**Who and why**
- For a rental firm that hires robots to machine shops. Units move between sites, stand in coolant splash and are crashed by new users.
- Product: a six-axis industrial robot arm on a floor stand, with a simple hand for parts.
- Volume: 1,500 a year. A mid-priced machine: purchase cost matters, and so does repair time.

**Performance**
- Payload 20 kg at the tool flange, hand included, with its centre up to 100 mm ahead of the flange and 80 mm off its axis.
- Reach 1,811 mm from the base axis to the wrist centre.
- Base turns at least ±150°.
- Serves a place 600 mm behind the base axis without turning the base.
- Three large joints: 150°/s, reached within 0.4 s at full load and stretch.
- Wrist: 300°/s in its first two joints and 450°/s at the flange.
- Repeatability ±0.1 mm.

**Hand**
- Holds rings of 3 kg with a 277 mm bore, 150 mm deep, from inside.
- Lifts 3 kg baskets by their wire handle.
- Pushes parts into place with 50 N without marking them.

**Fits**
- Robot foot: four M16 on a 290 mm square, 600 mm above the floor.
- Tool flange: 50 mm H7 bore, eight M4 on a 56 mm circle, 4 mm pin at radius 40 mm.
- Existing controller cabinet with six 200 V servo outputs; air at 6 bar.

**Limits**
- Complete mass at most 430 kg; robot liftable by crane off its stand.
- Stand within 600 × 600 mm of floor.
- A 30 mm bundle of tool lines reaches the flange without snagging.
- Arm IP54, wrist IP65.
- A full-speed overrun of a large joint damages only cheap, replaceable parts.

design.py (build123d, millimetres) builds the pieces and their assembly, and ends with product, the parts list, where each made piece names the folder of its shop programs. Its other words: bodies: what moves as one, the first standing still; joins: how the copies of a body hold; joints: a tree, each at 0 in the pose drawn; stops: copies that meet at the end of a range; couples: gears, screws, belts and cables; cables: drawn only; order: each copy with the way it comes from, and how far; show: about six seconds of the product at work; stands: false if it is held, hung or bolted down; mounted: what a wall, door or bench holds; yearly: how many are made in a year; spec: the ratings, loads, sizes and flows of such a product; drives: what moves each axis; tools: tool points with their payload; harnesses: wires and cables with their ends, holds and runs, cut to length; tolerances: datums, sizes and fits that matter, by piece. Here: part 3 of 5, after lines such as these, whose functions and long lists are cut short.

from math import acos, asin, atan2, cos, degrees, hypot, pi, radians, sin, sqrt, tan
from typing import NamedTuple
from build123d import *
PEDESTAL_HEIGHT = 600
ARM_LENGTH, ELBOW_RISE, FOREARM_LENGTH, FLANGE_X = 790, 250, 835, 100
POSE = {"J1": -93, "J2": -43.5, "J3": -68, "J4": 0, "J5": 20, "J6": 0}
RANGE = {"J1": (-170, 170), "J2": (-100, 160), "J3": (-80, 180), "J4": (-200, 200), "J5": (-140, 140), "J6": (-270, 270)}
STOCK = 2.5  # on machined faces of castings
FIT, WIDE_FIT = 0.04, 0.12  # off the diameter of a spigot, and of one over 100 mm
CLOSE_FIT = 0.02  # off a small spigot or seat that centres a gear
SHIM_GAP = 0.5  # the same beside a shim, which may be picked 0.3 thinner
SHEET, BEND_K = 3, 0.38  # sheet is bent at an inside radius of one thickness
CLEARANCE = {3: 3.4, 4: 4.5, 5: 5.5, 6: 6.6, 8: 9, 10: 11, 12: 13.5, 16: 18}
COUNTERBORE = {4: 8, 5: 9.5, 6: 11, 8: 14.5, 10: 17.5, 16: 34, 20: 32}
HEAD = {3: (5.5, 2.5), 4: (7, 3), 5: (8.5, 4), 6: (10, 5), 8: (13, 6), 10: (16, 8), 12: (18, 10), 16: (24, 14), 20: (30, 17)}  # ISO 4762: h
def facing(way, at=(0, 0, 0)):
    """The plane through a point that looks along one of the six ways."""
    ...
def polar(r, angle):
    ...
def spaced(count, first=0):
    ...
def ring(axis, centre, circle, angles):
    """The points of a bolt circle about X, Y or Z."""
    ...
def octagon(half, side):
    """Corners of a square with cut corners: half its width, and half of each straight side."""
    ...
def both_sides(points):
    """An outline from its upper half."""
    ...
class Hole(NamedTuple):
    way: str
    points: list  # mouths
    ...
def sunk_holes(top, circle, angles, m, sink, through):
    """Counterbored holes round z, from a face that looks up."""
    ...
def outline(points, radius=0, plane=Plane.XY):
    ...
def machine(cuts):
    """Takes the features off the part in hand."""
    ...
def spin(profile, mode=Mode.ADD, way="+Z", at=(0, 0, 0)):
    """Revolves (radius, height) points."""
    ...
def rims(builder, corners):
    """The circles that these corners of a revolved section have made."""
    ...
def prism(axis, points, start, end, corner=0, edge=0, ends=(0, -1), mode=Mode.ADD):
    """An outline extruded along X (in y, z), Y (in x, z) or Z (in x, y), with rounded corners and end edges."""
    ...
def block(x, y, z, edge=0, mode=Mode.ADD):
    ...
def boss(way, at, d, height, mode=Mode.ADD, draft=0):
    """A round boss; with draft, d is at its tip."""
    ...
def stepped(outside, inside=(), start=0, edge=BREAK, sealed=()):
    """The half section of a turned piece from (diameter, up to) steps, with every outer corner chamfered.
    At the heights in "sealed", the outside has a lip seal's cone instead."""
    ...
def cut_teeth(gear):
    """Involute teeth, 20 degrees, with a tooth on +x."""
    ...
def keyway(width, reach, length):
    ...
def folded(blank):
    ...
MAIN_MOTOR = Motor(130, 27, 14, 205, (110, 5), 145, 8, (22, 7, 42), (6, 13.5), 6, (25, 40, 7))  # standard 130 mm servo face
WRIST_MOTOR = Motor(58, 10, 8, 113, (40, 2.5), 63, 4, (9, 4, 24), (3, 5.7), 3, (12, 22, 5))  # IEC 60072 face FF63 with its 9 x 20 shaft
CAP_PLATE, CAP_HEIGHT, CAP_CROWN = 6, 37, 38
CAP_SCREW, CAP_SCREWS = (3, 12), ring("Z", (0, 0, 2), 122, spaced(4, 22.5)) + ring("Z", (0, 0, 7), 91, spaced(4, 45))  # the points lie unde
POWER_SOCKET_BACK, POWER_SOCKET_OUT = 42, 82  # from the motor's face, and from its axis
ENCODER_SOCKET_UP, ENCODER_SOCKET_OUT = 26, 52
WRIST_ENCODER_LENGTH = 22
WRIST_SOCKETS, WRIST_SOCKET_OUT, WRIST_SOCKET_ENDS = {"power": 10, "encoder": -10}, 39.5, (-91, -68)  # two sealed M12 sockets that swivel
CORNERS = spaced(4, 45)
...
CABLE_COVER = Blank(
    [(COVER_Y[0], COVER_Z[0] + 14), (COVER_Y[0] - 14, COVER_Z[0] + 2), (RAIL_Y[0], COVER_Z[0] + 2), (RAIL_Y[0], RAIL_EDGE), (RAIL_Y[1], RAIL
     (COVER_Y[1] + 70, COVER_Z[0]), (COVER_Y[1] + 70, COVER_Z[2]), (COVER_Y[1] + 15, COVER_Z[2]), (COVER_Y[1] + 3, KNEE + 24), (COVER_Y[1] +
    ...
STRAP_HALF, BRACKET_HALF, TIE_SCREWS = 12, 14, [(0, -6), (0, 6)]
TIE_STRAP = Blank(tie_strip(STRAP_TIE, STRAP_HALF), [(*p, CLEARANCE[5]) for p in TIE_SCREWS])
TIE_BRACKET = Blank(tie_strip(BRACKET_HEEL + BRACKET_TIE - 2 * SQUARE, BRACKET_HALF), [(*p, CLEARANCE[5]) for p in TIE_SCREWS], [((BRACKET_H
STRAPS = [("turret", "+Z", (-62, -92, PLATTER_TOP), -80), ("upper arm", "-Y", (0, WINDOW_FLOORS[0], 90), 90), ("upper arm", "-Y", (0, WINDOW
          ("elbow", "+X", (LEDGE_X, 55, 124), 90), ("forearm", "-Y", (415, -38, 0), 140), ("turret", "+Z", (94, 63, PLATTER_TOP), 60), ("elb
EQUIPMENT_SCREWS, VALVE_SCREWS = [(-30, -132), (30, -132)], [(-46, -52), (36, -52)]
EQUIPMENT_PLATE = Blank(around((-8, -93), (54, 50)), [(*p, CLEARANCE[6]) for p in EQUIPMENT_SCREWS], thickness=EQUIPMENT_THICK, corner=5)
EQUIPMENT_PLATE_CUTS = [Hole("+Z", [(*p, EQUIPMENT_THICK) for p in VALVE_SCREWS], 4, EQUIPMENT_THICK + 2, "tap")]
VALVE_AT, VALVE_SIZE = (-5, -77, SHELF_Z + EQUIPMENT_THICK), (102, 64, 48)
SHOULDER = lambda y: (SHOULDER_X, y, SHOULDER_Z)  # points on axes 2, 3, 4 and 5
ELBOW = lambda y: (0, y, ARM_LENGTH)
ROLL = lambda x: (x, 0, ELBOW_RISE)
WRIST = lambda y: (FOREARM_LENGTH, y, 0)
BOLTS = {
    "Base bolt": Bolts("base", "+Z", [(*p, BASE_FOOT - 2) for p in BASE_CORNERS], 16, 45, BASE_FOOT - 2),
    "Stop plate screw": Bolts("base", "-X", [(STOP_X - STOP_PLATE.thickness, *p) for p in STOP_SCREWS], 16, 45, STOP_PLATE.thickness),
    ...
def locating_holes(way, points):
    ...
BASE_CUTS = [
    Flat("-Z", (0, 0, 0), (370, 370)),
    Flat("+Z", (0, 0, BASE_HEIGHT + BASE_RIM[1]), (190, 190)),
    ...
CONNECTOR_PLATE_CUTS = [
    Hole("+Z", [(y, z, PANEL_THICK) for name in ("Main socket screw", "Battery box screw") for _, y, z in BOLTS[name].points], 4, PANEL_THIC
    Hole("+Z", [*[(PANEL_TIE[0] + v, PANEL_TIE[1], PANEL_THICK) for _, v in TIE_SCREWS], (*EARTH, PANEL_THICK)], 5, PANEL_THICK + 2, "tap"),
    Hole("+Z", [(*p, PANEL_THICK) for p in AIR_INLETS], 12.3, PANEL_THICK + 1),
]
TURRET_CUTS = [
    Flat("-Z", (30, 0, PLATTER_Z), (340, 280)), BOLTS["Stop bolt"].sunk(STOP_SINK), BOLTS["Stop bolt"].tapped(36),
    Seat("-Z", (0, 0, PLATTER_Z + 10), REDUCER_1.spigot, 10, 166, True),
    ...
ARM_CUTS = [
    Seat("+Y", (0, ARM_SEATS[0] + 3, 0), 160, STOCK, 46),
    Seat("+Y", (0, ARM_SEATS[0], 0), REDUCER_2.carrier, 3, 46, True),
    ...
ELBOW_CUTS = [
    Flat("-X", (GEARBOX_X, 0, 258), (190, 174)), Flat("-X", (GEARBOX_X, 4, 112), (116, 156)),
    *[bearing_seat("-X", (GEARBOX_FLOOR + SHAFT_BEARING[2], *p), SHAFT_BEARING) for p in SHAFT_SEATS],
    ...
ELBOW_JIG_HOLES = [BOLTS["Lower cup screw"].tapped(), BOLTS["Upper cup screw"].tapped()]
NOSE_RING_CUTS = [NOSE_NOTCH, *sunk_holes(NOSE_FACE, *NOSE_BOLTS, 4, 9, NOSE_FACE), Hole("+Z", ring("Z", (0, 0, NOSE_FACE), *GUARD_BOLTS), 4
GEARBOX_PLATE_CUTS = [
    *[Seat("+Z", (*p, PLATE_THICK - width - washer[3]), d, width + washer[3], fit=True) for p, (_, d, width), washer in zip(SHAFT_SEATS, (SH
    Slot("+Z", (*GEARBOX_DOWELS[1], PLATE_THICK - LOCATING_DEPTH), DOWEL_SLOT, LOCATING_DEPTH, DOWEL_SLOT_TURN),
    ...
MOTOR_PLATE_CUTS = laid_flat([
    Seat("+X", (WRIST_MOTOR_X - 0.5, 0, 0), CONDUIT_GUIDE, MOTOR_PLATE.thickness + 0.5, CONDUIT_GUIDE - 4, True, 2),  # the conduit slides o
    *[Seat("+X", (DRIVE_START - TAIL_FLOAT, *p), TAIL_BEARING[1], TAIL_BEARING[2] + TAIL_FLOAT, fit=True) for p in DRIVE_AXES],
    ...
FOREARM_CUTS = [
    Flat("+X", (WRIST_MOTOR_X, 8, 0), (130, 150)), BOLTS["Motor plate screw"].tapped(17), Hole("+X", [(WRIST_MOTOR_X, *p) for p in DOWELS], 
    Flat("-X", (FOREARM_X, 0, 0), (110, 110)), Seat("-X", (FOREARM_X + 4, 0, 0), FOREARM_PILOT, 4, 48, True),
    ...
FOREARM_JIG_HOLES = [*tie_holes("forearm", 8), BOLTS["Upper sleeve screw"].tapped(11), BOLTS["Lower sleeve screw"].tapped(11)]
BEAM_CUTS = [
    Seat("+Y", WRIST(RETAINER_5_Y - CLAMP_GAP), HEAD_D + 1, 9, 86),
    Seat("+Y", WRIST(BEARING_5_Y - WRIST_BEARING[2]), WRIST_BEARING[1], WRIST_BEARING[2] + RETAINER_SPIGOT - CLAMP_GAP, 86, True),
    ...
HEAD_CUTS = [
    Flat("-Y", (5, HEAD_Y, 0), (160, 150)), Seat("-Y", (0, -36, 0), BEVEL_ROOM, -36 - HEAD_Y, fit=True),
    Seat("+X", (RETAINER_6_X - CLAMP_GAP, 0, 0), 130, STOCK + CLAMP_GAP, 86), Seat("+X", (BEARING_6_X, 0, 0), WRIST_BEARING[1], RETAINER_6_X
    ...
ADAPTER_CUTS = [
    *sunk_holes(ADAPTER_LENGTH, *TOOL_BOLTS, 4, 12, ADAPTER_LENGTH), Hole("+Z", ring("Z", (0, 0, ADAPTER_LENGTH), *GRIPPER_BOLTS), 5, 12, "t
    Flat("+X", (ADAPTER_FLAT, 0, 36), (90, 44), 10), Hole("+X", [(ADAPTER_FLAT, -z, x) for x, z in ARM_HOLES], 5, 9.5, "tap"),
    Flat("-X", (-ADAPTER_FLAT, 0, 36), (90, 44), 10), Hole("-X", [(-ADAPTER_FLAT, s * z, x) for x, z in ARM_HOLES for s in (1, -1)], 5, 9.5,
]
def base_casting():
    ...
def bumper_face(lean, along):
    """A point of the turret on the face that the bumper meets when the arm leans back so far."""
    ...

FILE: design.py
def turret_casting():
    drum = REDUCER_2_Y - STOCK
    with BuildPart() as turret:
        # the shoulder drum, whose hood is cut back toward its foot
        spin([(0, drum), (DRUM_D / 2, drum), (DRUM_D / 2, -40), (104, -26), (100, HOOD_Y - 4), (97, HOOD_Y), (92, HOOD_Y), (89, HOOD_Y - 4), (88, MOTOR_2_Y + STOCK), (0, MOTOR_2_Y + STOCK)], way="+Y", at=SHOULDER(0))
        prism("X", [(MOTOR_2_Y + 4, 400), (MOTOR_2_Y + 4, 505), (HOOD_Y + 2, 572), (HOOD_Y + 2, 400)], 0, 300, mode=Mode.SUBTRACT)
        prism("Y", CHEEK, REDUCER_2_Y + 3, -28, 14, 6)
        prism("Y", CHEEK_POCKET, POCKET_FLOOR, -10, 14, 10, mode=Mode.SUBTRACT)
        spin([(0, drum - 1), (88, drum - 1), (88, REDUCER_2_Y + 16), (80, REDUCER_2_Y + 16), (79, -44), (66, -32), (52, -32), (52, 0), (0, 0)], Mode.SUBTRACT, "+Y", SHOULDER(0))
        x, y, z = DRUM_PAD
        prism("Z", around((x, y), (14, 15)), z - 30, z + STOCK, 5)
        x, y, z = EYES[1]
        boss("+Z", (x, y, z - 48), EYE_BOSS, 48 + STOCK, draft=2)
        boss("+X", (GREASE_2[0] - 14, *GREASE_2[1:]), 22, 14, draft=5)
        # the platter, its lifting lug and the motor's pad
        with BuildPart() as platter:
            spin(PLATTER)
            fillet(rims(platter, PLATTER[2:6]), 10)
        prism("Z", both_sides([(-100, 52), (-178, 22)]), 316, PLATTER_TOP - 2, 6, 3)
        boss("+Z", (*EYES[0][:2], PLATTER_TOP - 4), EYE_BOSS, EYES[0][2] - PLATTER_TOP + 4 + STOCK, draft=3)
        prism("Z", [(x, MOTOR_1_Y + y) for x, y in octagon(67, 54)], MOTOR_1_Z - 19, MOTOR_1_Z + STOCK, 4)
        prism("Z", [(-60, 50), (60, 50), (60, 112), (26, 140), (-26, 140), (-60, 112)], 310, MOTOR_1_Z - 10, 20, 5)
        boss("+Y", (GREASE_1[0], GREASE_1[1] - 20, GREASE_1[2]), 22, 20, draft=8)
        for x, y, z in SIDE_PADS:
            prism("Y", around((x, z), (15, 13)), 96, y, 3)
        prism("Z", around((COVER_BACK + SHEET + 8, -19), (8, 31)), PLATTER_TOP - 4, 412, 3)  # the cable cover's post
        # the stops of axes 1 and 2
        prism("Z", NOSE, PLATTER_Z - STOCK, 338, 12, 4, (-1,))
        prism("Y", [(160, 322), (FRONT_STOP_X, 322), (FRONT_STOP_X, 372), (160, 372)], STOP_PAD_Y, -70, 4, 2)
        rear, front = (bumper_face(RANGE["J2"][0] - OVERRUN, along) for along in (11, -16))
        prism("Y", [(rear[0], 340), (30, 340), (30, 380), front, rear], STOP_PAD_Y, -68, 3, 2)
        prism("Y", STOP_WEB, REDUCER_2_Y + 4, -69)
        # the room of the centre gear and its pinion
        spin([(0, 290), (100, 290), (100, PLATTER_Z + 7.5), (86, PLATTER_Z + 7.5), (85, GEAR_ROOM_TOP - 4), (81, GEAR_ROOM_TOP), (0, GEAR_ROOM_TOP)], Mode.SUBTRACT)
        boss("+Z", (0, MOTOR_1_Y, PLATTER_Z + 8), 55, 80, Mode.SUBTRACT)
    return turret.part


def arm_outline(wall=0):
    """The upper arm from the right: two hubs, and flanks that run from them into the waist."""
    hubs = [(Vector(0, z), r - wall) for z, r in zip((0, ARM_LENGTH), ARM_HUBS)]
    waist = [Vector(half - wall, z) for half, z in ARM_WAIST]
    touch = [c + (p - c).normalized().rotate(Axis.Z, s * degrees(acos(r / (p - c).length))) * r for (c, r), p, s in zip(hubs, waist, (-1, 1))]
    with BuildSketch(Plane.XZ) as sketch:
        with BuildLine():
            FilletPolyline(touch[0], *waist, touch[1], radius=200)
            mirror(about=Plane.YZ)
            for (c, r), p, s in zip(hubs, touch, (-1, 1)):
                ThreePointArc(p, (0, c.Y + s * r), (-p.X, p.Y))
        make_face()
    return sketch.sketch


def arm_outside():
    with BuildPart() as arm:
        extrude(arm_outline(), 320, dir=(0, -1, 0))
        prism("X", ARM_SIDE, -150, 150, 15, mode=Mode.INTERSECT)
        flanks = [f for f in arm.faces() if abs(f.normal_at().Y) < 1e-6]
        fillet([e for f in flanks for e in f.edges() if abs(e.tangent_at(0.5).Y) < 0.999], ARM_EDGE)
        for (x, y, z), d in ((BUMPER_AT, 44), (SPARE_STOP, 26)):
            boss("+Y", (x, y - 12, z), d, 12 + STOCK * (d > 30), draft=30)
        prism("Y", around(*BUMPER_PAD), -120, ARM_FACES[0] + 1, 22, 8, (-1,))  # the pad that joins them
        half, bottom, top, face = STOP_LUG
        prism("Y", [(half, bottom), (half, top), (-half, top), (-half, bottom)], -219, face, 3, 2, (-1,))
    return arm.part


def arm_room():
    with BuildPart() as room:
        extrude(arm_outline(ARM_WALL), 320, dir=(0, -1, 0))
        prism("X", ARM_ROOM_SIDE, -150, 150, 6, mode=Mode.INTERSECT)
        for x, y, z in (BUMPER_AT, SPARE_STOP):
            boss("-Y", (x, y, z), 30, 29, Mode.SUBTRACT, 5)
        for x, y, z in ARM_PLUGS:
            boss("-Y", (x, y + 6, z), 50, 14, Mode.SUBTRACT, 5)
            boss("+Y", (x, y - 12, z), PLUG_HOLE - 5, 22)
        for window in CABLE_WINDOWS:
            block(*window, 6)
    return room.part


def arm_casting():
    with BuildPart() as arm:
        add(arm_outside())
        add(arm_room(), mode=Mode.SUBTRACT)
        # recesses for the reducers and their bolts, and the well on the outer side
        seat = ARM_SEATS[0] + 3 + STOCK
        spin([(0, -100), (114, -100), (113, -117), (98, -117), (95, seat - 6), (78, seat - 6), (76, seat), (0, seat)], Mode.SUBTRACT, "+Y")
        spin([(0, ARM_WELL - STOCK), (72, ARM_WELL - STOCK), (78, -200), (0, -200)], Mode.SUBTRACT, "+Y")
        for y, (_, _, z) in zip(ARM_SEATS, ARM_VENTS):
            boss("+Y", (0, y - 6, z), 52, 20, Mode.SUBTRACT)
    return arm.part


def stop_block():
    """It carries the crush cups; its outer edges are rounded to pass the arm's slope."""
    with BuildPart() as stop:
        prism("Y", STOP_BLOCK, CUP_Y - CUP_D / 2 - 0.5, -158)
        fillet(stop.edges().group_by(Axis.Y)[0].sort_by(lambda e: hypot(e.center().X, e.center().Z))[2:], CUP_D / 2)
    return stop.part

def elbow_casting():
    rear = GEARBOX_X - STOCK
    with BuildPart() as elbow:
        # the gearbox, and its head that tapers to the nose ring
        prism("X", [(y, ELBOW_RISE + z) for y, z in octagon(HEAD_HALF, HEAD_SIDE)], MOTOR_4_X - 2, NOSE_X + STOCK, GEARBOX_CORNER)
        spin([(0, 130), (104, 130), (73, NOSE_X), (73, NOSE_X + 4), (0, NOSE_X + 4)], Mode.INTERSECT, "+X", ROLL(0))
        prism("X", GEARBOX, rear, MOTOR_4_X - 2, GEARBOX_CORNER)
        prism("X", around((0, MOTOR_4_Z), (31, 30)), MOTOR_4_X - 4, MOTOR_4_X + STOCK, 8)
        # the hood over motor 3, and the reducer's drum
        with BuildPart():
            prism("Y", HOOD, -180, 0, 12)
            prism("X", HOOD_SIDE, -120, 120, 4, mode=Mode.INTERSECT)
            prism("Y", [(72, -40), (84, -40), (84, SHELF_Z - 12), (72, SHELF_Z - 12)], -140, -44, 3)
            prism("Y", HOOD_ROOM, -141, 0, 8, mode=Mode.SUBTRACT)
        spin([(0, REDUCER_3_Y - STOCK), (82, REDUCER_3_Y - STOCK), (83, -136), (72, -132), (64, MOTOR_3_Y + STOCK), (0, MOTOR_3_Y + STOCK)], way="+Y")
        add(stop_block())
        boss("-Z", (*GREASE_3[:2], GREASE_3[2] + 10), 20, 10, draft=5)
        for x, y, z in BOLTS["Axis 3 motor screw"].tapped().points:
            boss("+Y", (x, y - 24, z), 22, 24 + STOCK, draft=3)
        spin([(0, -210), (60, -210), (60, REDUCER_3_Y + 18), (59, REDUCER_3_Y + 18), (59, -166), (70, -160), (70, -148), (52, -136), (52, -110), (0, -110)], Mode.SUBTRACT, "+Y")
        with BuildPart():
            prism("Z", NECK, NECK_BOTTOM, SHELF_Z, 6)
            prism("X", [*HOOD_SIDE[-2:], (-180, HOOD_SIDE[-1][1]), (-180, HOOD_SIDE[-2][1])], 0, 150, mode=Mode.SUBTRACT)
        prism("Z", NECK_ROOM, NECK_BOTTOM + NECK_WALL, SHELF_Z - NECK_WALL, 6, 4, mode=Mode.SUBTRACT)
        boss("+Z", (*NECK_WINDOW[:2], NECK_BOTTOM), NECK_WINDOW[2], 2 * NECK_WALL, Mode.SUBTRACT)
        prism("Z", [(-50, -80), (74, -80), (74, SHELF_Y), (-44, SHELF_Y)], SHELF_Z - 15, SHELF_Z - 1, 3)
        with Locations((NECK[0][0] - SHELF_RELIEF, SHELF_Y, SHELF_Z)):
            Cylinder(SHELF_RELIEF, 26, 180, rotation=(0, 0, 180), align=(Align.CENTER, Align.MIN, Align.MAX), mode=Mode.SUBTRACT)
        for x, y, z in SHELF_BOSSES:
            boss("+Y", (x, y - 15, z), 15, 15)
        # the ledge under the forearm, and the pads on the left
        prism("Z", [(134, -48), (LEDGE_X, -48), (LEDGE_X, SIDE_Y - 2), (110, SIDE_Y - 2), (110, 48), (134, 48)], 117, 131, 4)
        for y in (-50, 40):  # ribs from the ledge to the head
            prism("Y", [(134, 120), (174, 120), (174, 204), (134, 204)], y, y + LEDGE_RIB, 3, 2)
        half, face = SEAT_PAD
        prism("X", [(half, MOTOR_4_Z + 24), (half, LAST_Z + half), (-half, LAST_Z + half), (-half, MOTOR_4_Z + 24)], GEARBOX_FLOOR, face, 4)
        prism("Y", [(80, 200), (111, 200), (111, 224), (80, 224)], 64, HEAD_HALF, 3)  # under the cuff plate
        prism("Y", [(110, 105), (192, 105), (192, 126), (214, 142), (214, 162), (198, 162), (176, 130), (110, 130)], SIDE_Y - 16, SIDE_Y - 1, 5)
        prism("Y", [(134, 126), (146, 126), (156, 214), (134, 226)], 44, SIDE_Y - 8, 3)
        for x, z in BOX_SCREWS + SENSOR_POSTS:
            boss("+Y", (x, SIDE_Y - 14, z), 16, 14 + STOCK)
        prism("Y", around((124, 247), (9, 34)), 76, SPARE_HOLES[0][1], 5)
        boss("+Y", (OIL_PLUG[0], 56, OIL_PLUG[2]), 30, OIL_PLUG[1] + STOCK - 56, draft=3)
        # the gear room
        with BuildPart(mode=Mode.SUBTRACT):
            spin([(0, 50), (73, 50), (73, 134), (55, 153), (55, 190), (0, 190)], way="+X", at=ROLL(0))
            boss("+X", (GEARBOX_FLOOR, 0, LAST_Z), 42, 30, Mode.SUBTRACT)
            prism("X", [(12, 64), (40, 100), (40, 200), (-40, 200), (-40, 100), (-12, 64)], 50, GEARBOX_FLOOR, 8, 3, (-1,))
    return elbow.part


def forearm_casting():
    outer, inner = TUBE[0] / 2, TUBE[1] / 2
    with BuildPart() as forearm:
        prism("X", both_sides(FRONT_FLANGE), WRIST_MOTOR_X - 14, WRIST_MOTOR_X + STOCK, 6)
        spin([(0, FOREARM_X - STOCK), (FOREARM_FLANGE / 2 + STOCK, FOREARM_X - STOCK), (FOREARM_FLANGE / 2 + STOCK, FOREARM_X + 13 + STOCK), (outer + 3, FOREARM_X + 13 + STOCK), (outer, FOREARM_X + 24), (outer, WRIST_MOTOR_X - 22), (outer + 3, WRIST_MOTOR_X - 12), (0, WRIST_MOTOR_X - 12)], way="+X")
        prism("Y", both_sides([(WRIST_MOTOR_X - 12, 64), (485, 64), (440, 26)]), COVER_SEAM - 4, COVER_SEAM + 4)  # web
        for low, high in ((55, COVER_PAD + STOCK), (-COVER_PAD - STOCK, -55)):
            for x in COVER_SCREW_X:
                prism("Z", around((x, COVER_SEAM), (8, 22)), low, high, 6)
        x, y, z = STRAPS[4][2]
        prism("Y", around((x, z), (STRAP_HALF, STRAP_HALF)), y, y + 10, 4)
        boss("+X", (FOREARM_X - 10, 0, 0), 2 * inner, BEAM_X, Mode.SUBTRACT)
    return forearm.part


def beam_casting():
    outer, inner = BEAM_Y
    with BuildPart() as beam:
        with BuildSketch(facing("-Y", (0, inner, 0))):
            with BuildLine():
                hub = Vector(FOREARM_LENGTH, 0) + polar(BEAM_END, 98)
                FilletPolyline((BEAM_X + 6, BEAM_HALF), (730, hub.Y - (hub.X - 730) * tan(radians(8))), hub, radius=200)
                mirror(about=Plane.XZ)
                ThreePointArc(hub, (FOREARM_LENGTH + BEAM_END, 0), (hub.X, -hub.Y))
                Line((BEAM_X + 6, BEAM_HALF), (BEAM_X + 6, -BEAM_HALF))
            make_face()
        extrude(amount=inner - outer, dir=(0, -1, 0))
        for k, radius in ((0, 9), (-1, 4)):
            fillet([e for e in beam.edges().group_by(Axis.Y)[k] if e.center().X > BEAM_X + 7], radius)
        prism("X", BEAM_FLANGE, BEAM_X - STOCK, BEAM_FLANGE_X - 1, 5)
        for s in (1, -1):
            prism("Z", [(BEAM_X + 10, -1), (BEAM_FLANGE_X + 8, -1), (722, inner + 1), (722, inner - 6), (BEAM_X + 10, inner - 6)], *sorted((s * 51, s * 57.5)), 2)  # ribs
            prism("X", [(outer - 1, s * 47), (outer + 28, s * 76), (outer - 1, s * 76)], BEAM_X, 760, mode=Mode.SUBTRACT)  # chamfers that go on from the cover's
            prism("Z", around((BEAM_X + 18, -4), (15, 12)), *sorted((s * 55, s * 70)), 6, 3)  # ears
        prism("Z", [(BEAM_X + 10, -58), (BEAM_FLANGE_X, -58), (BEAM_FLANGE_X + 24, inner - 2), (BEAM_X + 10, inner - 2)], -52, 52)  # the blend at its root
        boss("-Y", (BEAM_PLUG[0], outer + 1, BEAM_PLUG[2]), 20, outer + 1 + STOCK - BEAM_PLUG[1], draft=15)
        prism("X", BEAM_ROOM, BEAM_X - 10, BULKHEAD_X, 6, mode=Mode.SUBTRACT)
        boss("+Y", WRIST(outer - 1), 90, 70, Mode.SUBTRACT)
    return beam.part


def head_casting():
    with BuildPart() as head:
        spin([(0, HEAD_Y - STOCK), (DISC_D / 2, HEAD_Y - STOCK), (DISC_D / 2, DISC_TOP - 4), (DISC_D / 2 - 3, DISC_TOP), (0, DISC_TOP)], way="+Y")
        spin([(0, HEAD_X), (HEAD_D / 2 - 8, HEAD_X), (HEAD_D / 2, HEAD_X + 8), (HEAD_D / 2, RETAINER_6_X + STOCK), (0, RETAINER_6_X + STOCK)], way="+X")
        for s in (1, -1):  # cheeks on both sides of the conduit
            prism("Z", [(-26, DISC_TOP - 4), (-26, DISC_TOP + 1), (HEAD_X + 6, 2), (HEAD_X + 6, DISC_TOP - 4)], *sorted((s * 36, s * 50)), 2)
            prism("Y", [(x, s * z) for x, z in HEAD_BOSS], DISC_TOP - 6, HEAD_BOSS_Y, 7, 1.5, (-1,))
        prism("Y", around((MARK_X, 0), (6, 20)), 50, MARK_Y, 3)  # the pad of the zero mark
        split(bisect_by=facing("+Y", (0, HEAD_Y - STOCK, 0)))
        boss("+X", (-DISC_D, 0, 0), 58, 2 * DISC_D, Mode.SUBTRACT)
        boss("+X", (41, 0, 0), 90, 50, Mode.SUBTRACT)
        boss("-Y", (0, -38.5, 0), BEVEL_ROOM - 5, 30, Mode.SUBTRACT)
    return head.part


def machined(casting, cuts):
    with BuildPart() as piece:
        add(casting)
        machine(cuts)
    return piece.part


def make_base():
    return machined(base_casting(), BASE_CUTS)


def make_turret():
    return machined(turret_casting(), TURRET_CUTS)


def make_upper_arm():
    return machined(arm_casting(), ARM_CUTS)


def make_elbow_housing():
    return machined(elbow_casting(), ELBOW_CUTS + ELBOW_JIG_HOLES)


def make_forearm():
    return machined(forearm_casting(), FOREARM_CUTS + FOREARM_JIG_HOLES)


def make_wrist_beam():
    return machined(beam_casting(), BEAM_CUTS)


def make_wrist_head():
    return machined(head_casting(), HEAD_CUTS)


# ================================================================ moulded covers
def cover_form(sections, inset=0):
    """The solid inside a cover's outer or inner face."""
    with BuildPart() as form:
        for x, half, shoulder, out, side in sections:
            beyond = 2 * COVER_SEAM - out
            heights = [half + COVER_DRAFT * abs(beyond - COVER_SEAM), half - COVER_DRAFT * abs(shoulder - COVER_SEAM)]
            with BuildSketch(facing("+X", (x, 0, 0))):
                add(outline(both_sides([*zip((beyond, shoulder), heights), (out, side)]), 7))
                if inset:
                    offset(amount=-inset)
        loft(ruled=True)
        split(bisect_by=facing("+Y" if out > 0 else "-Y", (0, COVER_SEAM, 0)))
    return form.part


def cover_holes(side):
    return [Hole(b.way, [p for p in b.points if side * (p[1] - COVER_SEAM) > 0], CLEARANCE[b.m], 5) for b in (BOLTS["Cover top screw"], BOLTS["Cover bottom screw"])]


def forearm_cover(sections, side):
    with BuildPart() as cover:
        add(cover_form(sections))
        add(cover_form(sections, COVER_WALL), mode=Mode.SUBTRACT)
        machine(cover_holes(side))
    return cover.part


def make_left_cover():
    return forearm_cover(LEFT_COVER, 1)


def make_right_cover():
    return forearm_cover(RIGHT_COVER, -1)


def coil_sleeve_form(wall=0):
    """The solid inside the inner or outer face of the upper half."""
    with BuildPart() as form:
        spin([(0, COIL_SLEEVE[0][1]), *[(r + wall, x) for r, x in COIL_SLEEVE], (0, COIL_SLEEVE[-1][1])], way="+X")
        split(bisect_by=Plane.XY)
    return form.part


def make_coil_sleeve():
    with BuildPart() as sleeve:
        add(coil_sleeve_form(COIL_SLEEVE_WALL))
        add(coil_sleeve_form(), mode=Mode.SUBTRACT)
        machine([BOLTS["Upper sleeve screw"].clear()])
    return sleeve.part


def guard_form(outer):
    """The solid inside the wire guard's inner or outer face."""
    r, draft = GUARD_BORE / 2 + GUARD_WALL * outer, COVER_DRAFT * GUARD_LENGTH
    foot = [(GUARD_FLANGE / 2, 0), (GUARD_FLANGE / 2, GUARD_WALL), (r + draft, GUARD_WALL)] if outer else [(r + draft, 0)]
    with BuildPart() as form:
        spin([(0, 0), *foot, (r, GUARD_LENGTH), (0, GUARD_LENGTH)])
        if outer:
            fillet(rims(form, [(round(r + draft, 3), GUARD_WALL), (r, GUARD_LENGTH)]), 1.2)
            extrude(outline(around((GUARD_LUG[0], 0), (1.2, GUARD_LUG[1] / 2)), 0.8), GUARD_LUG[2], taper=1)
    return form.part


def guard_holes():
    return [Hole("+Z", ring("Z", (0, 0, GUARD_WALL), *GUARD_BOLTS), CLEARANCE[4], GUARD_WALL + 1), *GUARD_TIES]


def make_wire_guard():
    with BuildPart() as guard:
        add(guard_form(True))
        add(guard_form(False), mode=Mode.SUBTRACT)
        machine(guard_holes())
    return guard.part


# ================================================================ turned pieces
def turned(profile, cuts=(), teeth=None, key=None):
    with BuildPart() as piece:
        spin(profile)
        if teeth:
            cut_teeth(teeth)
        if key:
            keyway(*key)
        machine(cuts)
    return piece.part


def key_plane(teeth):
    """The floor of the key seat on a pinion shaft."""
    return Plane((WHEEL_BORE / 2 - KEY[2], 0, teeth.end + WHEEL_LENGTH / 2 + 1), x_dir=(0, 0, 1), z_dir=(1, 0, 0))


def keyed_shaft(profile, teeth):
    with BuildPart() as shaft:
        spin(profile)
        cut_teeth(teeth)
        with BuildSketch(key_plane(teeth)):
            SlotOverall(KEY[1], KEY[0])
        extrude(amount=KEY[2] + 1, mode=Mode.SUBTRACT)
    return shaft.part


def bevel_gear(profile, bevel, cuts):
    def section(share):
        left, right = ([bevel.point(h, side * w, share) for h, w in bevel.flank()] for side in (1, -1))
        return Wire([Edge.make_spline(left), Edge.make_line(left[-1], right[-1]), Edge.make_spline(right[::-1]), Edge.make_line(right[0], left[0])])

    gap = Solid.make_loft([section(0.76), section(1.02)], ruled=True)
    with BuildPart() as gear:
        spin(profile)
        with PolarLocations(0, bevel.teeth, 180 / bevel.teeth):
            add(gap, mode=Mode.SUBTRACT)
        machine(cuts)
    return gear.part


def make_cable_pipe():
    return turned(CABLE_PIPE)


def make_centre_gear():
    return turned(CENTRE_GEAR, CENTRE_GEAR_CUTS, CENTRE_TEETH)


def make_axis_1_pinion():
    return turned(PINION_1, teeth=PINION_1_TEETH, key=PINION_1_KEYWAY)


def make_motor_pinion():
    return turned(PINION, teeth=PINION_TEETH, key=PINION_KEYWAY)


def make_gear_wheel():
    return turned(WHEEL, teeth=WHEEL_TEETH, key=WHEEL_KEYWAY)


def make_spindle():
    return turned(SPINDLE, SPINDLE_CUTS)


def make_spindle_gear():
    return turned(SPINDLE_GEAR, SPINDLE_GEAR_CUTS + SPINDLE_GEAR_POCKETS, SPINDLE_TEETH)


def make_take_up_gear():
    return turned(TAKE_UP_GEAR, TAKE_UP_POCKETS, TAKE_UP_TEETH)


def make_take_up_spring():
    return turned(stepped([(SPRING_D, SPRING_FITTED)], [(SPRING_D - 2 * SPRING_WIRE, SPRING_FITTED)], edge=0))


def make_crush_cup():
    return turned(CRUSH_CUP, CRUSH_CUP_CUTS)


def make_inner_spacer():
    return turned(INNER_SPACER)


def make_outer_spacer():
    return turned(OUTER_SPACER)


def make_thrust_ring():
    return turned(THRUST_RING)


def make_idler_spacer():
    return turned(IDLER_SPACER)


def make_spindle_sleeve():
    return turned(SPINDLE_SLEEVE)


def make_nose_ring():
    return turned(NOSE_RING, NOSE_RING_CUTS)


def make_drive_shaft():
    return turned(DRIVE_SHAFT, [DRIVE_SOCKET, *DRIVE_SHAFT_CUTS])


def make_drive_wheel():
    return turned(DRIVE_WHEEL, DRIVE_WHEEL_CUTS, DRIVE_TEETH)


def make_axis_6_wheel():
    return turned(WHEEL_6, DRIVE_WHEEL_CUTS, DRIVE_6_TEETH)


def make_axis_6_pinion():
    return turned(PINION_6, teeth=PINION_6_TEETH, key=PINION_KEYWAY)


def make_bearing_retainer():
    return turned(RETAINER, RETAINER_CUTS)


def make_wrist_hub():
    return turned(WRIST_HUB, WRIST_HUB_CUTS)


def make_wrist_cover():
    return turned(WRIST_COVER, WRIST_COVER_CUTS)


def make_tool_flange():
    return turned(TOOL_FLANGE, TOOL_FLANGE_CUTS)


def make_gripper_adapter():
    return turned(ADAPTER, ADAPTER_CUTS)


def make_first_shaft():
    return keyed_shaft(FIRST_SHAFT, FIRST_TEETH)


def make_last_shaft():
    return keyed_shaft(LAST_SHAFT, LAST_TEETH)


def make_flange_gear():
    return bevel_gear(FLANGE_GEAR, FLANGE_BEVEL, FLANGE_GEAR_CUTS)


def make_idler_gear():
    return bevel_gear(IDLER_GEAR, IDLER_BEVEL, IDLER_GEAR_CUTS)


# ================================================================ cut and bent pieces
def make_connector_box():
    return folded(CONNECTOR_BOX)


def make_box_hanger():
    return folded(BOX_HANGER)


def make_cuff_plate():
    return folded(CUFF_PLATE)


def make_keeper():
    return folded(KEEPER)


def make_sensor_box():
    return folded(SENSOR_BOX)


def make_cable_cover():
    return folded(CABLE_COVER)


def make_tie_strap():
    return folded(TIE_STRAP)


def make_tie_bracket():
    return folded(TIE_BRACKET)

def make_stop_plate():
    return machined(folded(STOP_PLATE), STOP_PLATE_CUTS)


def make_clamp_plate():
    return folded(CLAMP_PLATE)


def make_conduit_collar():
    return folded(CONDUIT_COLLAR)


def make_mark_plate():
    return folded(MARK_PLATE)


def make_pedestal_foot():
    return machined(folded(PEDESTAL_FOOT), PEDESTAL_FOOT_CUTS)


def make_gusset():
    return folded(GUSSET)


def make_pedestal_top():
    return machined(folded(PEDESTAL_TOP), PEDESTAL_TOP_CUTS)


def make_motor_plate():
    return machined(folded(MOTOR_PLATE), MOTOR_PLATE_CUTS)


def make_gearbox_plate():
    return machined(folded(GEARBOX_PLATE), GEARBOX_PLATE_CUTS)


def make_connector_plate():
    return machined(folded(CONNECTOR_PLATE), CONNECTOR_PLATE_CUTS)


def make_equipment_plate():
    return machined(folded(EQUIPMENT_PLATE), EQUIPMENT_PLATE_CUTS)


def make_hook():
    return machined(folded(HOOK), HOOK_CUTS)


def make_left_prong():
    return machined(folded(LEFT_PRONG), LEFT_PRONG_CUTS)


def make_right_prong():
    return machined(folded(RIGHT_PRONG), RIGHT_PRONG_CUTS)


def make_long_finger():
    return machined(folded(LONG_FINGER), LONG_FINGER_CUTS)


def make_short_finger():
    return machined(folded(SHORT_FINGER), SHORT_FINGER_CUTS)


def make_pedestal_column():
    with BuildPart() as column:
        with BuildSketch():
            RectangleRounded(COLUMN, COLUMN, COLUMN_CORNER)
            RectangleRounded(COLUMN - 2 * COLUMN_WALL, COLUMN - 2 * COLUMN_WALL, COLUMN_CORNER - COLUMN_WALL, mode=Mode.SUBTRACT)
        extrude(amount=COLUMN_LENGTH)
    return column.part


# ================================================================ bought: servo motors
def motor_rooms(m):
    """Radius of the room inside, and the heights between which the windings and the brake lie."""
    wall = m.plate + 4
    return m.flange / 2 - m.plate / 2, (-0.68 * m.length, -wall), (-m.length + m.plate / 2, -0.72 * m.length)


def cap_holes(m):
    """The tapped holes in a motor's rear face."""
    return [Hole("-Z", [(x, -y, -m.length)], CAP_SCREW[0], CAP_SCREW[1] - z + 1, "flat") for x, y, z in CAP_SCREWS]


def motor_housing(m):
    room, windings, brake = motor_rooms(m)
    half = m.flange / 2
    with BuildPart() as housing:
        prism("Z", octagon(half, 0.8 * half + (m is WRIST_MOTOR) * 3), -m.plate, 0)
        prism("Z", octagon(half, m.side), -m.length, -m.plate, 2)
        for z in (windings[1] - 12, windings[0]):  # seams between end shields and lamination stack
            with BuildPart(mode=Mode.SUBTRACT):
                prism("Z", octagon(half + 1, m.side + 1), z - 1, z)
                prism("Z", octagon(half - 1, m.side - 1), z - 1, z, mode=Mode.SUBTRACT)
        spin(stepped([(m.spigot[0] - (CLOSE_FIT if m is WRIST_MOTOR else FIT), m.spigot[1])], start=-1))
        boss("+Z", (0, 0, brake[0]), 2 * room, windings[1] - brake[0], Mode.SUBTRACT)
        boss("+Z", (0, 0, -m.length), m.shaft[0] + 3.06, m.length + 10, Mode.SUBTRACT)
        boss("-Z", (0, 0, m.spigot[1]), *m.seal[1:], Mode.SUBTRACT)
        machine([Hole("-Z", ring("Z", (0, 0, -m.plate), m.circle, CORNERS), CLEARANCE[m.screw], m.plate + 1)])
        if m is WRIST_MOTOR:
            block((-10, 10), (-WRIST_SOCKET_OUT, 1 - half), (WRIST_SOCKET_ENDS[0] + 2, WRIST_SOCKET_ENDS[1] - 2))
            for x in WRIST_SOCKETS.values():
                boss("+Z", (x, -WRIST_SOCKET_OUT, WRIST_SOCKET_ENDS[0]), 16, WRIST_SOCKET_ENDS[1] - WRIST_SOCKET_ENDS[0])
        else:
            boss("-Y", (0, 1 - half, -POWER_SOCKET_BACK), 36, 7)
            boss("-Y", (0, -half, -POWER_SOCKET_BACK), 23, POWER_SOCKET_OUT - half)
            machine(cap_holes(m))
        o_ring_groove(WRIST_MOTOR_RING if m is WRIST_MOTOR else MAIN_MOTOR_RING, -1)
    return housing.part


def o_ring_groove(bore, way, z=0):
    r, (wide, deep) = (bore + O_RING_CORD) / 2, O_RING_GROOVE
    spin(around((r, z + way * deep / 2), (wide / 2, deep / 2)), Mode.SUBTRACT)


def motor_stator(m):
    room, (low, high), _ = motor_rooms(m)
    return turned(stepped([(1.8 * room, low + m.plate), (2 * room, high - m.plate), (1.8 * room, high - 1)], [(1.1 * room + 1, high - 1)], low, 0))


def motor_rotor(m):
    room, (low, high), _ = motor_rooms(m)
    d, shoulder, end = m.shaft
    with BuildPart() as rotor:
        spin(stepped([(d + 3, low + m.plate), (1.1 * room, high - m.plate), (d + 3, shoulder), (d, end)], start=-m.length + 0.5, edge=0.3))
        block((0, m.key[1]), (-m.key[0] / 2, m.key[0] / 2), (shoulder + 3, end - 3))
        machine([Hole("+Z", [(0, 0, end)], m.end_screw, 2.5 * m.end_screw)])
    return rotor.part


def motor_brake(m):
    room, _, (low, high) = motor_rooms(m)
    return turned(stepped([(1.8 * room, high - 8), (1.4 * room, high - 4), (1.8 * room, high)], [(m.shaft[0] + 4, high)], low, 0))


def motor_encoder(m):
    if m is WRIST_MOTOR:
        return turned(stepped([(54, WRIST_ENCODER_LENGTH)], start=0, edge=3))
    return turned(stepped([(60, 16), (50, 26)], edge=0))


def make_encoder_cap():
    half = MAIN_MOTOR.flange / 2
    with BuildPart() as cap:
        prism("Z", octagon(half, MAIN_MOTOR.side), 0, CAP_PLATE, 3, 1.5, (-1,))
        extrude(outline(octagon(CAP_CROWN + 10, 22), 4, Plane.XY.offset(CAP_PLATE)), 7, taper=10)
        extrude(outline(octagon(CAP_CROWN + 3, 19), 6, Plane.XY.offset(CAP_PLATE)), CAP_HEIGHT - CAP_PLATE, taper=5)
        chamfer(cap.edges().group_by(Axis.Z)[-1], 2.5)
        boss("+Z", (0, 0, 0), 68, CAP_HEIGHT - 4, Mode.SUBTRACT)
        boss("+Y", (0, 35, ENCODER_SOCKET_UP), 16, ENCODER_SOCKET_OUT - 35)
        machine([Hole("+Z", CAP_SCREWS, 6.5, 0, "flat", 8), Hole("+Z", CAP_SCREWS, CLEARANCE[CAP_SCREW[0]], 8)])
    return cap.part


def angle_plug(thread, d, knee, reach):
    """A round plug that screws on along z; its cable leaves toward +x."""
    with BuildPart() as plug:
        spin(stepped([(d + 4, 6), (d, knee + d / 2 - 2)], start=-8, edge=2))
        spin(stepped([(d - 8, reach - 10), (d - 5, reach)], edge=1), way="+X", at=(0, 0, knee))
        boss("+Z", (0, 0, -8), thread, 8, Mode.SUBTRACT)
    return plug.part


POWER_PLUG, SIGNAL_PLUG = (23, 33, 24, 40), (16, 21, 16, 30)  # M23 and M16 round plugs


# ================================================================ bought: reducers
def reducer_levels(r):
    """The bore of the case, and the heights at which the two discs begin, meet and end."""
    low, high = r.back + 12, r.face - 18
    return r.spigot - 16, low, (low + high) / 2, high


def pillars(r, play, low, high, mode):
    with BuildSketch(Plane.XY.offset(low)) as sketch:
        for a in spaced(3, 60):
            with BuildLine(mode=Mode.PRIVATE) as arc:
                CenterArc((0, 0), r.cranks, a - PILLAR_HALF, 2 * PILLAR_HALF)
            SlotArc(arc.edge(), 0.36 * r.cranks + 2 * play)
    extrude(sketch.sketch, high - low, dir=(0, 0, 1), mode=mode)


def reducer_case(r):
    bore, low, _, high = reducer_levels(r)
    circle, angles, m = r.case_bolts
    top = r.face - (2 if r.hollow else 4)
    with BuildPart() as case:
        spin(stepped([(r.spigot - FIT, 0), r.flange, *([] if r.hollow else [(r.spigot, top)])], [(bore, top)], r.back, 1))
        with BuildSketch(Plane.XY.offset(low)):
            with PolarLocations(bore / 2, r.pins):
                Circle(bore / 60)
        extrude(amount=high - low)
        o_ring_groove(r.spigot + 2, 1)
        machine([Hole("-Z", ring("Z", (0, 0, 0), circle, angles), *((m, 22) if r.hollow else (CLEARANCE[m], r.flange[1] + 1)))])
    return case.part


def reducer_bearing(r):
    """A main bearing, with its seal."""
    return turned(stepped([(reducer_levels(r)[0], 11)], [(r.carrier + 0.04, 11)]))


def reducer_carrier(r):
    _, low, _, high = reducer_levels(r)
    circle, angles, m = r.carrier_bolts
    with BuildPart() as carrier:
        spin(stepped([(r.carrier - FIT, low)], start=r.back))
        spin(stepped([(r.carrier - WIDE_FIT, r.face)], start=high))
        pillars(r, 0, low, high, Mode.ADD)
        machine([Hole("-Z", ring("Z", (0, 0, r.back), 2 * r.cranks, spaced(3)), r.cranks // 4, high + 3 - r.back, "flat")])
        if r.hollow:
            boss("+Z", (0, 0, r.back), r.hollow, 80, Mode.SUBTRACT)
            boss("+Z", (0, 0, r.back), CENTRE_SHOULDERS[1], low - r.back, Mode.SUBTRACT)
            boss("+Z", (0, 0, r.back), *CENTRE_BEARING[1:], Mode.SUBTRACT)
            heads = ring("Z", (0, 0, r.face - 52), circle, angles)
            machine([Hole("-Z", heads, COUNTERBORE[m], 0, "flat", 12), Hole("-Z", heads, CLEARANCE[m], 53), locating_holes("+Z", [(*BASE_DOWEL[:2], r.face)])])
        else:
            boss("+Z", (0, 0, r.back), r.sun, 80, Mode.SUBTRACT)  # the grease's way to its outlet
            machine([Hole("+Z", ring("Z", (0, 0, r.face), circle, angles), m, 14, "flat")])
        for bore in (BASE_RING, PIPE_RING) if r.hollow else (ARM_RING,):
            o_ring_groove(bore, -1, r.face)
    return carrier.part


def reducer_disc(r):
    """A cycloid disc; its lobes are drawn clear of the ring pins"""
    bore, low, middle, _ = reducer_levels(r)
    lobes, crest = r.pins - 1, bore / 2 - bore / 60 - ECCENTRIC - 0.15
    with BuildPart() as disc:
        with BuildSketch():
            with BuildLine():
                for a in spaced(lobes):
                    ThreePointArc(*[Vector(ECCENTRIC, 0) + polar(crest - 2 * ECCENTRIC * abs(k), a + k * 180 / lobes) for k in (-1, 0, 1)])
            make_face()
            Circle(max(r.hollow, r.sun) / 2 + 2, mode=Mode.SUBTRACT)
            with PolarLocations(r.cranks, 3, rotate=False), Locations((ECCENTRIC, 0)):
                Circle(r.cranks / 4, mode=Mode.SUBTRACT)
        extrude(amount=middle - low - 1)
        pillars(r, 2 * ECCENTRIC, 0, middle - low, Mode.SUBTRACT)
    return disc.part


def reducer_crank(r):
    """A crankshaft with its planet gear, whose teeth aren't drawn."""
    _, low, _, high = reducer_levels(r)
    journal = r.cranks // 4
    return turned(stepped([(2 * r.cranks - r.sun - 1, r.back - 2), (journal, low + 0.2), (r.cranks / 2 - 2 * ECCENTRIC, high - 0.2), (journal, high + 3)], start=r.back - 10, edge=0))


def reducer_input(r, motor_y, case_y):
    """The input gear that comes with the reducer, from the motor's face; its teeth aren't drawn."""
    d, shoulder, end = MAIN_MOTOR.shaft
    top = motor_y - case_y + r.back - 1
    with BuildPart() as gear:
        spin(stepped([(36, top - 10), (r.sun, top)], [(d, end + 0.5), (INPUT_BORE, top)], shoulder, 0.3))
        block((0, MAIN_MOTOR.key[1] + 0.3), (-3, 3), (shoulder, end - 1), mode=Mode.SUBTRACT)
    return gear.part


def make_reducer_sun():
    """The hollow input gear of axis 1, from the underside of the centre gear; its teeth aren't drawn."""
    foot, top = PLATTER_Z - REDUCER_1.back - CENTRE_GEAR_Z, GEAR_ROOM_TOP - CENTRE_GEAR_Z
    bore, shoulder, journal = CENTRE_BEARING[0], CENTRE_SHOULDERS[0], CENTRE_BEARING[2] - 0.5
    outside = [(bore, foot), (shoulder, foot + 1.5), (REDUCER_1.sun, -6), (108, 0), (REDUCER_1.sun - CLOSE_FIT, top - 2), (shoulder, top), (bore, top + journal)]
    return turned(stepped(outside, [(REDUCER_1.hollow, top + journal)], foot - journal), [Hole("+Z", ring("Z", (0, 0, 0), *CENTRE_BOLTS), 5, 7)])


def make_hypoid_ring_5():
    """The teeth of the hypoid rings aren't drawn"""
    return turned(stepped([(70 - FIT, 3.5), (80, 4.5), (92, 11.5)], [(44, 8), (74, 11.5)], SHIM_GAP), [*sunk_holes(8, *RING_5_BOLTS, 4, 4, 8), dowel_holes("-Z", 0, RING_5_DOWELS, RING_5_PLAY)])


def make_hypoid_ring_6():
    return turned(stepped([(32, 3), (42, 8.5), (66, 13.5)], [(5, 9), (26, 12), (50, 13.5)]),
                  [Hole("+Z", ring("Z", (0, 0, 9), *RING_6_BOLTS), CLEARANCE[4], 10), Hole("-Z", ring("Z", (0, 0, 0), *RING_6_DOWELS), RING_DOWEL[0], RING_DOWEL[1] / 2 + 0.3, "flat")])


def hypoid_pinion(head):
    """From the front of its bearings: tail, thread, journal and head; its teeth aren't drawn."""
    tail = -PINION_PAIR - PINION_THREAD
    return turned(stepped([(DRIVE_SOCKET.d, tail), (DRIVE_BEARING[0], 0), *head], start=tail - DRIVE_SOCKET.depth + 1), [Hole("+X", [(5, 0, tail + DRIVE_PINS[1] - DRIVE_LENGTH)], CROSS_PIN[0], 11)])


# ================================================================ bought: standard parts
def make_screw(m, length):
    head, key = HEAD[m]
    with BuildPart() as screw:
        spin(stepped([(m, 0), (head, m)], start=-length, edge=0))
        chamfer(screw.edges().group_by(Axis.Z)[-1], m / 10)
        with BuildSketch(Plane.XY.offset(m)):
            RegularPolygon(key / 2, 6, major_radius=False)
        extrude(amount=-0.55 * m, mode=Mode.SUBTRACT)
    return screw.part


def make_ring(bore, outside, width):
    return turned(stepped([(outside, width)], [(bore, width)] if bore else (), edge=0.3))


def plain_race(size, outer):
    bore, outside, width = size
    split = bore + 0.32 * (outside - bore)
    return make_ring(split + 0.2, outside, width) if outer else make_ring(bore, split, width)


def race(size, outer):
    """A ring of a bearing; its balls or crossed rollers are one ridge on the inner ring."""
    bore, outside, width = size
    p, h, c = (bore + outside) / 4, 0.27 * width, width / 2
    if outer:
        return turned([(p + 0.25, 0), (outside / 2 - 0.6, 0), (outside / 2, 0.6), (outside / 2, width - 0.6), (outside / 2 - 0.6, width), (p + 0.25, width), (p + 0.25, c + h), (p + 0.25 + h, c), (p + 0.25, c - h)])
    return turned([(bore / 2, 0.6), (bore / 2 + 0.6, 0), (p - 0.25, 0), (p - 0.25, c - h), (p + h, c), (p - 0.25, c + h), (p - 0.25, width), (bore / 2 + 0.6, width), (bore / 2, width - 0.6)])


def taper_race(size, outer):
    """The cup of a taper roller bearing, or its cone with the rollers as one ridge; the cone's back lies on z = 0."""
    bore, outside, width = size[0] / 2, size[1] / 2, size[2]
    if outer:
        return turned([(outside - 1.4, 3), (outside - 0.3, 3), (outside, 3.3), (outside, width - 0.3), (outside - 0.3, width), (outside - 3.2, width)])
    return turned([(bore, 0.3), (bore + 0.3, 0), (outside - 4, 0), (outside - 4, 2), (outside - 1.5, 3), (outside - 3.1, width - 1), (bore + 2.5, width - 1), (bore + 2.5, width), (bore, width)])


def make_lock_nut():
    outside, high = LOCK_NUT
    with BuildPart() as nut:  # DIN 981 KM3
        spin(stepped([(24, 1.5), (outside, high)], [(DRIVE_BEARING[0], high)]))
        with PolarLocations(outside / 2, 4):
            Box(3.6, 4, 2 * high, mode=Mode.SUBTRACT)
    return nut.part


def make_spring_pin():
    """ISO 8752; it is fitted with its slot in the line of the load."""
    (d, length), wall, slot = CROSS_PIN, 0.6, 0.36
    with BuildPart() as pin:
        with Locations((0, 0, -length / 2)):
            Cylinder(d / 2, length)
            chamfer(pin.edges().filter_by(GeomType.CIRCLE), wall, wall / 2)
            Cylinder(d / 2 - wall, length, mode=Mode.SUBTRACT)
        with Locations((0, -d / 2, -length / 2)):
            Box(slot, d, length, mode=Mode.SUBTRACT)
    return pin.part


def make_wave_washer(bore, outside, sheet, high):
    edges = [Edge.make_spline([(*polar(d / 2, a), (high - sheet) / 2 * (1 + cos(radians(3 * a)))) for a in spaced(36)], periodic=True) for d in (bore, outside)]
    with BuildPart() as washer:
        extrude(Face.make_surface_from_curves(*edges), sheet, dir=(0, 0, 1))
    return washer.part


def make_seal(shaft, outside, width):
    """A lip seal, with its air side on z = 0."""
    r, h = shaft / 2, (outside - shaft) / 2
    shape = [(0.93, 0), (1, 0.1), (1, 0.9), (0.93, 1), (0.72, 1), (0.72, 0.28), (0.32, 0.28), (0.4, 0.8), (0.25, 0.95), (0, 0.72), (0.18, 0.28), (0.2, 0)]
    return turned([(r + a * h, b * width) for a, b in shape])


def make_o_ring(bore):
    with BuildPart() as seal:
        Torus((bore + O_RING_CORD) / 2, O_RING_CORD / 2)
    return seal.part


def make_key():
    with BuildPart() as key:
        with BuildSketch():
            SlotOverall(KEY[1], KEY[0])
        extrude(amount=KEY[0])
    return key.part


def make_eye_bolt():
    with BuildPart() as bolt:  # DIN 580 M16
        spin([(0, -27), (8, -27), (8, 0), (17.5, 0), (17.5, 5), (4, 11), (0, 11)])
        with Locations(Location((0, 0, 31.5), (90, 0, 0))):
            Torus(24.5, 6.9)
    return bolt.part


def hexagon_part(profile, flats, low, high, mode=Mode.ADD):
    with BuildPart() as piece:
        spin(profile)
        with BuildSketch(Plane.XY.offset(low)):
            RegularPolygon(flats / 2, 6, major_radius=False)
            if mode is Mode.ADD and (bore := min(r for r, _ in profile)):
                Circle(bore, mode=Mode.SUBTRACT)
        extrude(amount=high - low, mode=mode)
    return piece.part


def make_grease_nipple():
    return hexagon_part([(0, -6), (5, -6), (5, 1), (2.5, 6), (2.5, 8), (3.3, 10), (2, 12), (0, 12)], 12, 0, 4)


def make_oil_plug():
    return hexagon_part(stepped([(16, 0), (22, 4)], start=-10), 8, -1, 4, Mode.SUBTRACT)


def make_grease_plug():
    return hexagon_part(stepped([(10, 0), (14, 3)], start=-10), 5, -1, 3, Mode.SUBTRACT)


def make_sensor_post():
    return machined(hexagon_part(stepped([(5, 1)], start=-8), 8, 0, POST_LENGTH), [Hole("+Z", [(0, 0, POST_LENGTH)], 5, 11)])


def make_air_union():
    return hexagon_part(stepped([(12, 1), (14, 16)], [(4, 16)], -14), 17, 0, 6)


def make_panel_nut(thread):
    return hexagon_part(stepped([(thread + 2, 4)], [(thread, 4)], edge=0), thread + 5, 0, 4)


def make_round_socket():
    return turned(stepped([(20, 0), (32, 5), (SIGNAL_PLUG[0], 15)], start=-14))


def make_dust_cap():
    return turned([(SIGNAL_PLUG[0] / 2, -8), (17, -8), (17, 6), (14, 10), (0, 10), (0, 0), (SIGNAL_PLUG[0] / 2, 0)])


def make_bumper():
    return turned(stepped([BUMPER_SIZE], [(16.5, BUMPER_FLOOR), (25, BUMPER_SIZE[1])], edge=2))


def make_conduit_cuff():
    (bead, wide), back = CONDUIT_BEAD, HEAD_X - CONDUIT_COLLAR.thickness
    return turned(stepped([(bead, back), (CONDUIT_D, HEAD_X), (bead, HEAD_X + wide), (CONDUIT_D, CUFF_END)], [(CONDUIT_BORE, CUFF_END)], back - wide, 0.9))


def make_hole_plug():
    return turned([(0, 0), (PLUG_HOLE / 2 - 2, 0), (PLUG_HOLE / 2 - 2, -7), (PLUG_HOLE / 2 - 0.6, -7), (PLUG_HOLE / 2, -6), (PLUG_HOLE / 2, 0), (PLUG_HEAD / 2, 0), (PLUG_HEAD / 2, 2), (0, 3)])


def make_main_socket():
    with BuildPart() as socket:
        prism("Z", around((0, 0), (21.5, 70)), 0, 5, 5)
        prism("Z", around((0, 0), (21, 60)), 5, 28, 5)
        prism("Z", around((0, 0), SOCKET_BODY), -12, 0, 3)
        prism("Z", around((0, 0), SOCKET_BODY), 16, 28, 3, mode=Mode.SUBTRACT)
        machine([Hole("+Z", [(*p, 5) for p in SOCKET_SCREWS], CLEARANCE[4], 6)])
    return socket.part


def make_battery_box():
    with BuildPart() as box:
        prism("Z", around((0, 0), (34, 46)), 0, 5, 5)
        prism("Z", around((0, 0), CELL_BOX_BODY), -20, 42, 6, 2)
        boss("+Z", (0, 0, 42), 14, 3)
        machine([Hole("+Z", [(*p, 5) for p in CELL_BOX_SCREWS], CLEARANCE[4], 6)])
    return box.part


def make_valve_unit():
    long, wide, high = VALVE_SIZE
    with BuildPart() as valve:
        prism("Z", around((0, 0), (long / 2, wide / 2)), 0, high, 5, 2, (-1,))
        heads = [(x - VALVE_AT[0], y - VALVE_AT[1], 35.5) for x, y in VALVE_SCREWS]
        machine([Hole("+Z", heads, COUNTERBORE[4], 0, "flat", high), Hole("+Z", heads, CLEARANCE[4], high)])
    return valve.part


def make_gripper_body():
    with BuildPart() as body:
        prism("Z", around((0, 0), (21, 44)), 0, GRIPPER_LENGTH, 3)
        block((-8, 8), (-45, 45), (GRIPPER_LENGTH - 11, GRIPPER_LENGTH - 5), mode=Mode.SUBTRACT)
        block((-5, 5), (-45, 45), (GRIPPER_LENGTH - 6, GRIPPER_LENGTH), mode=Mode.SUBTRACT)
        machine(sunk_holes(GRIPPER_LENGTH, *GRIPPER_BOLTS, 5, 10, GRIPPER_LENGTH))
    return body.part


def gripper_jaw(side):
    """In the flange's frame."""
    front, z = ADAPTER_LENGTH + GRIPPER_LENGTH, sorted((side * 5, side * 31))
    with BuildPart() as jaw:
        block((front - 10.96, front - 5.04), (-7.96, 7.96), z)
        block((front - 6, front + 2), (-4.96, 4.96), z)
        block((front + 0.5, front + 2.5), (-16, 4), z)
        block((front + 0.5, front + 18), (-16, -FINGER_THICK / 2), z)
        machine([Hole("+Y", [(x, -FINGER_THICK / 2, side * v) for x, v in JAW_HOLES], 5, 11)])
    return jaw.part


def make_finger_pad():
    with BuildPart() as pad:
        block((-PAD_LENGTH, 3), (-TIP_HALF - 3, TIP_HALF + 3), (-3, FINGER_THICK + 3), 3)
        block((-PAD_LENGTH, 0), (-TIP_HALF, TIP_HALF), (0, FINGER_THICK), mode=Mode.SUBTRACT)
    return pad.part


# ================================================================ where everything sits
BASE = Pos(0, 0, PEDESTAL_HEIGHT) * Rot(0, 0, -90)
TURRET = BASE * Rot(0, 0, POSE["J1"])
ARM = TURRET * Pos(SHOULDER(0)) * Rot(0, POSE["J2"], 0)
HOUSING = ARM * Pos(ELBOW(0)) * Rot(0, -POSE["J3"], 0)
FOREARM = HOUSING * Pos(ROLL(0)) * Rot(POSE["J4"], 0, 0)
HEAD_FRAME = FOREARM * Pos(WRIST(0)) * Rot(0, -POSE["J5"], 0)
TOOL = HEAD_FRAME * Pos(FLANGE_X, 0, 0) * Rot(POSE["J6"], 0, 0)
FRAME = {"base": BASE, "turret": TURRET, "centre gear": TURRET, "rotor 1": TURRET, "rotor 2": TURRET, "upper arm": ARM,
         "elbow": HOUSING, "rotor 3": HOUSING, "rotor 4": HOUSING, "first shaft": HOUSING, "last shaft": HOUSING,
         "forearm": FOREARM, "rotor 5": FOREARM, "rotor 6": FOREARM, "shaft 5": FOREARM, "shaft 6": FOREARM,
         "wrist": HEAD_FRAME, "idler": HEAD_FRAME, "flange": TOOL, "upper jaw": TOOL, "lower jaw": TOOL}


def meshed(gear, turn, toward, mate):
    """The turn at which a mate, lying that way from the gear, has a gap for its tooth."""
    return toward + 180 + (180 - (turn - toward) * gear.teeth) / mate.teeth


HOME, FLIP = Location(), Rot(180, 0, 0)
LAST_TURN = meshed(SPINDLE_TEETH, TAKE_UP / 2, 270, LAST_TEETH)
FIRST_TURN = meshed(WHEEL_TEETH, LAST_TURN, 270, FIRST_TEETH)
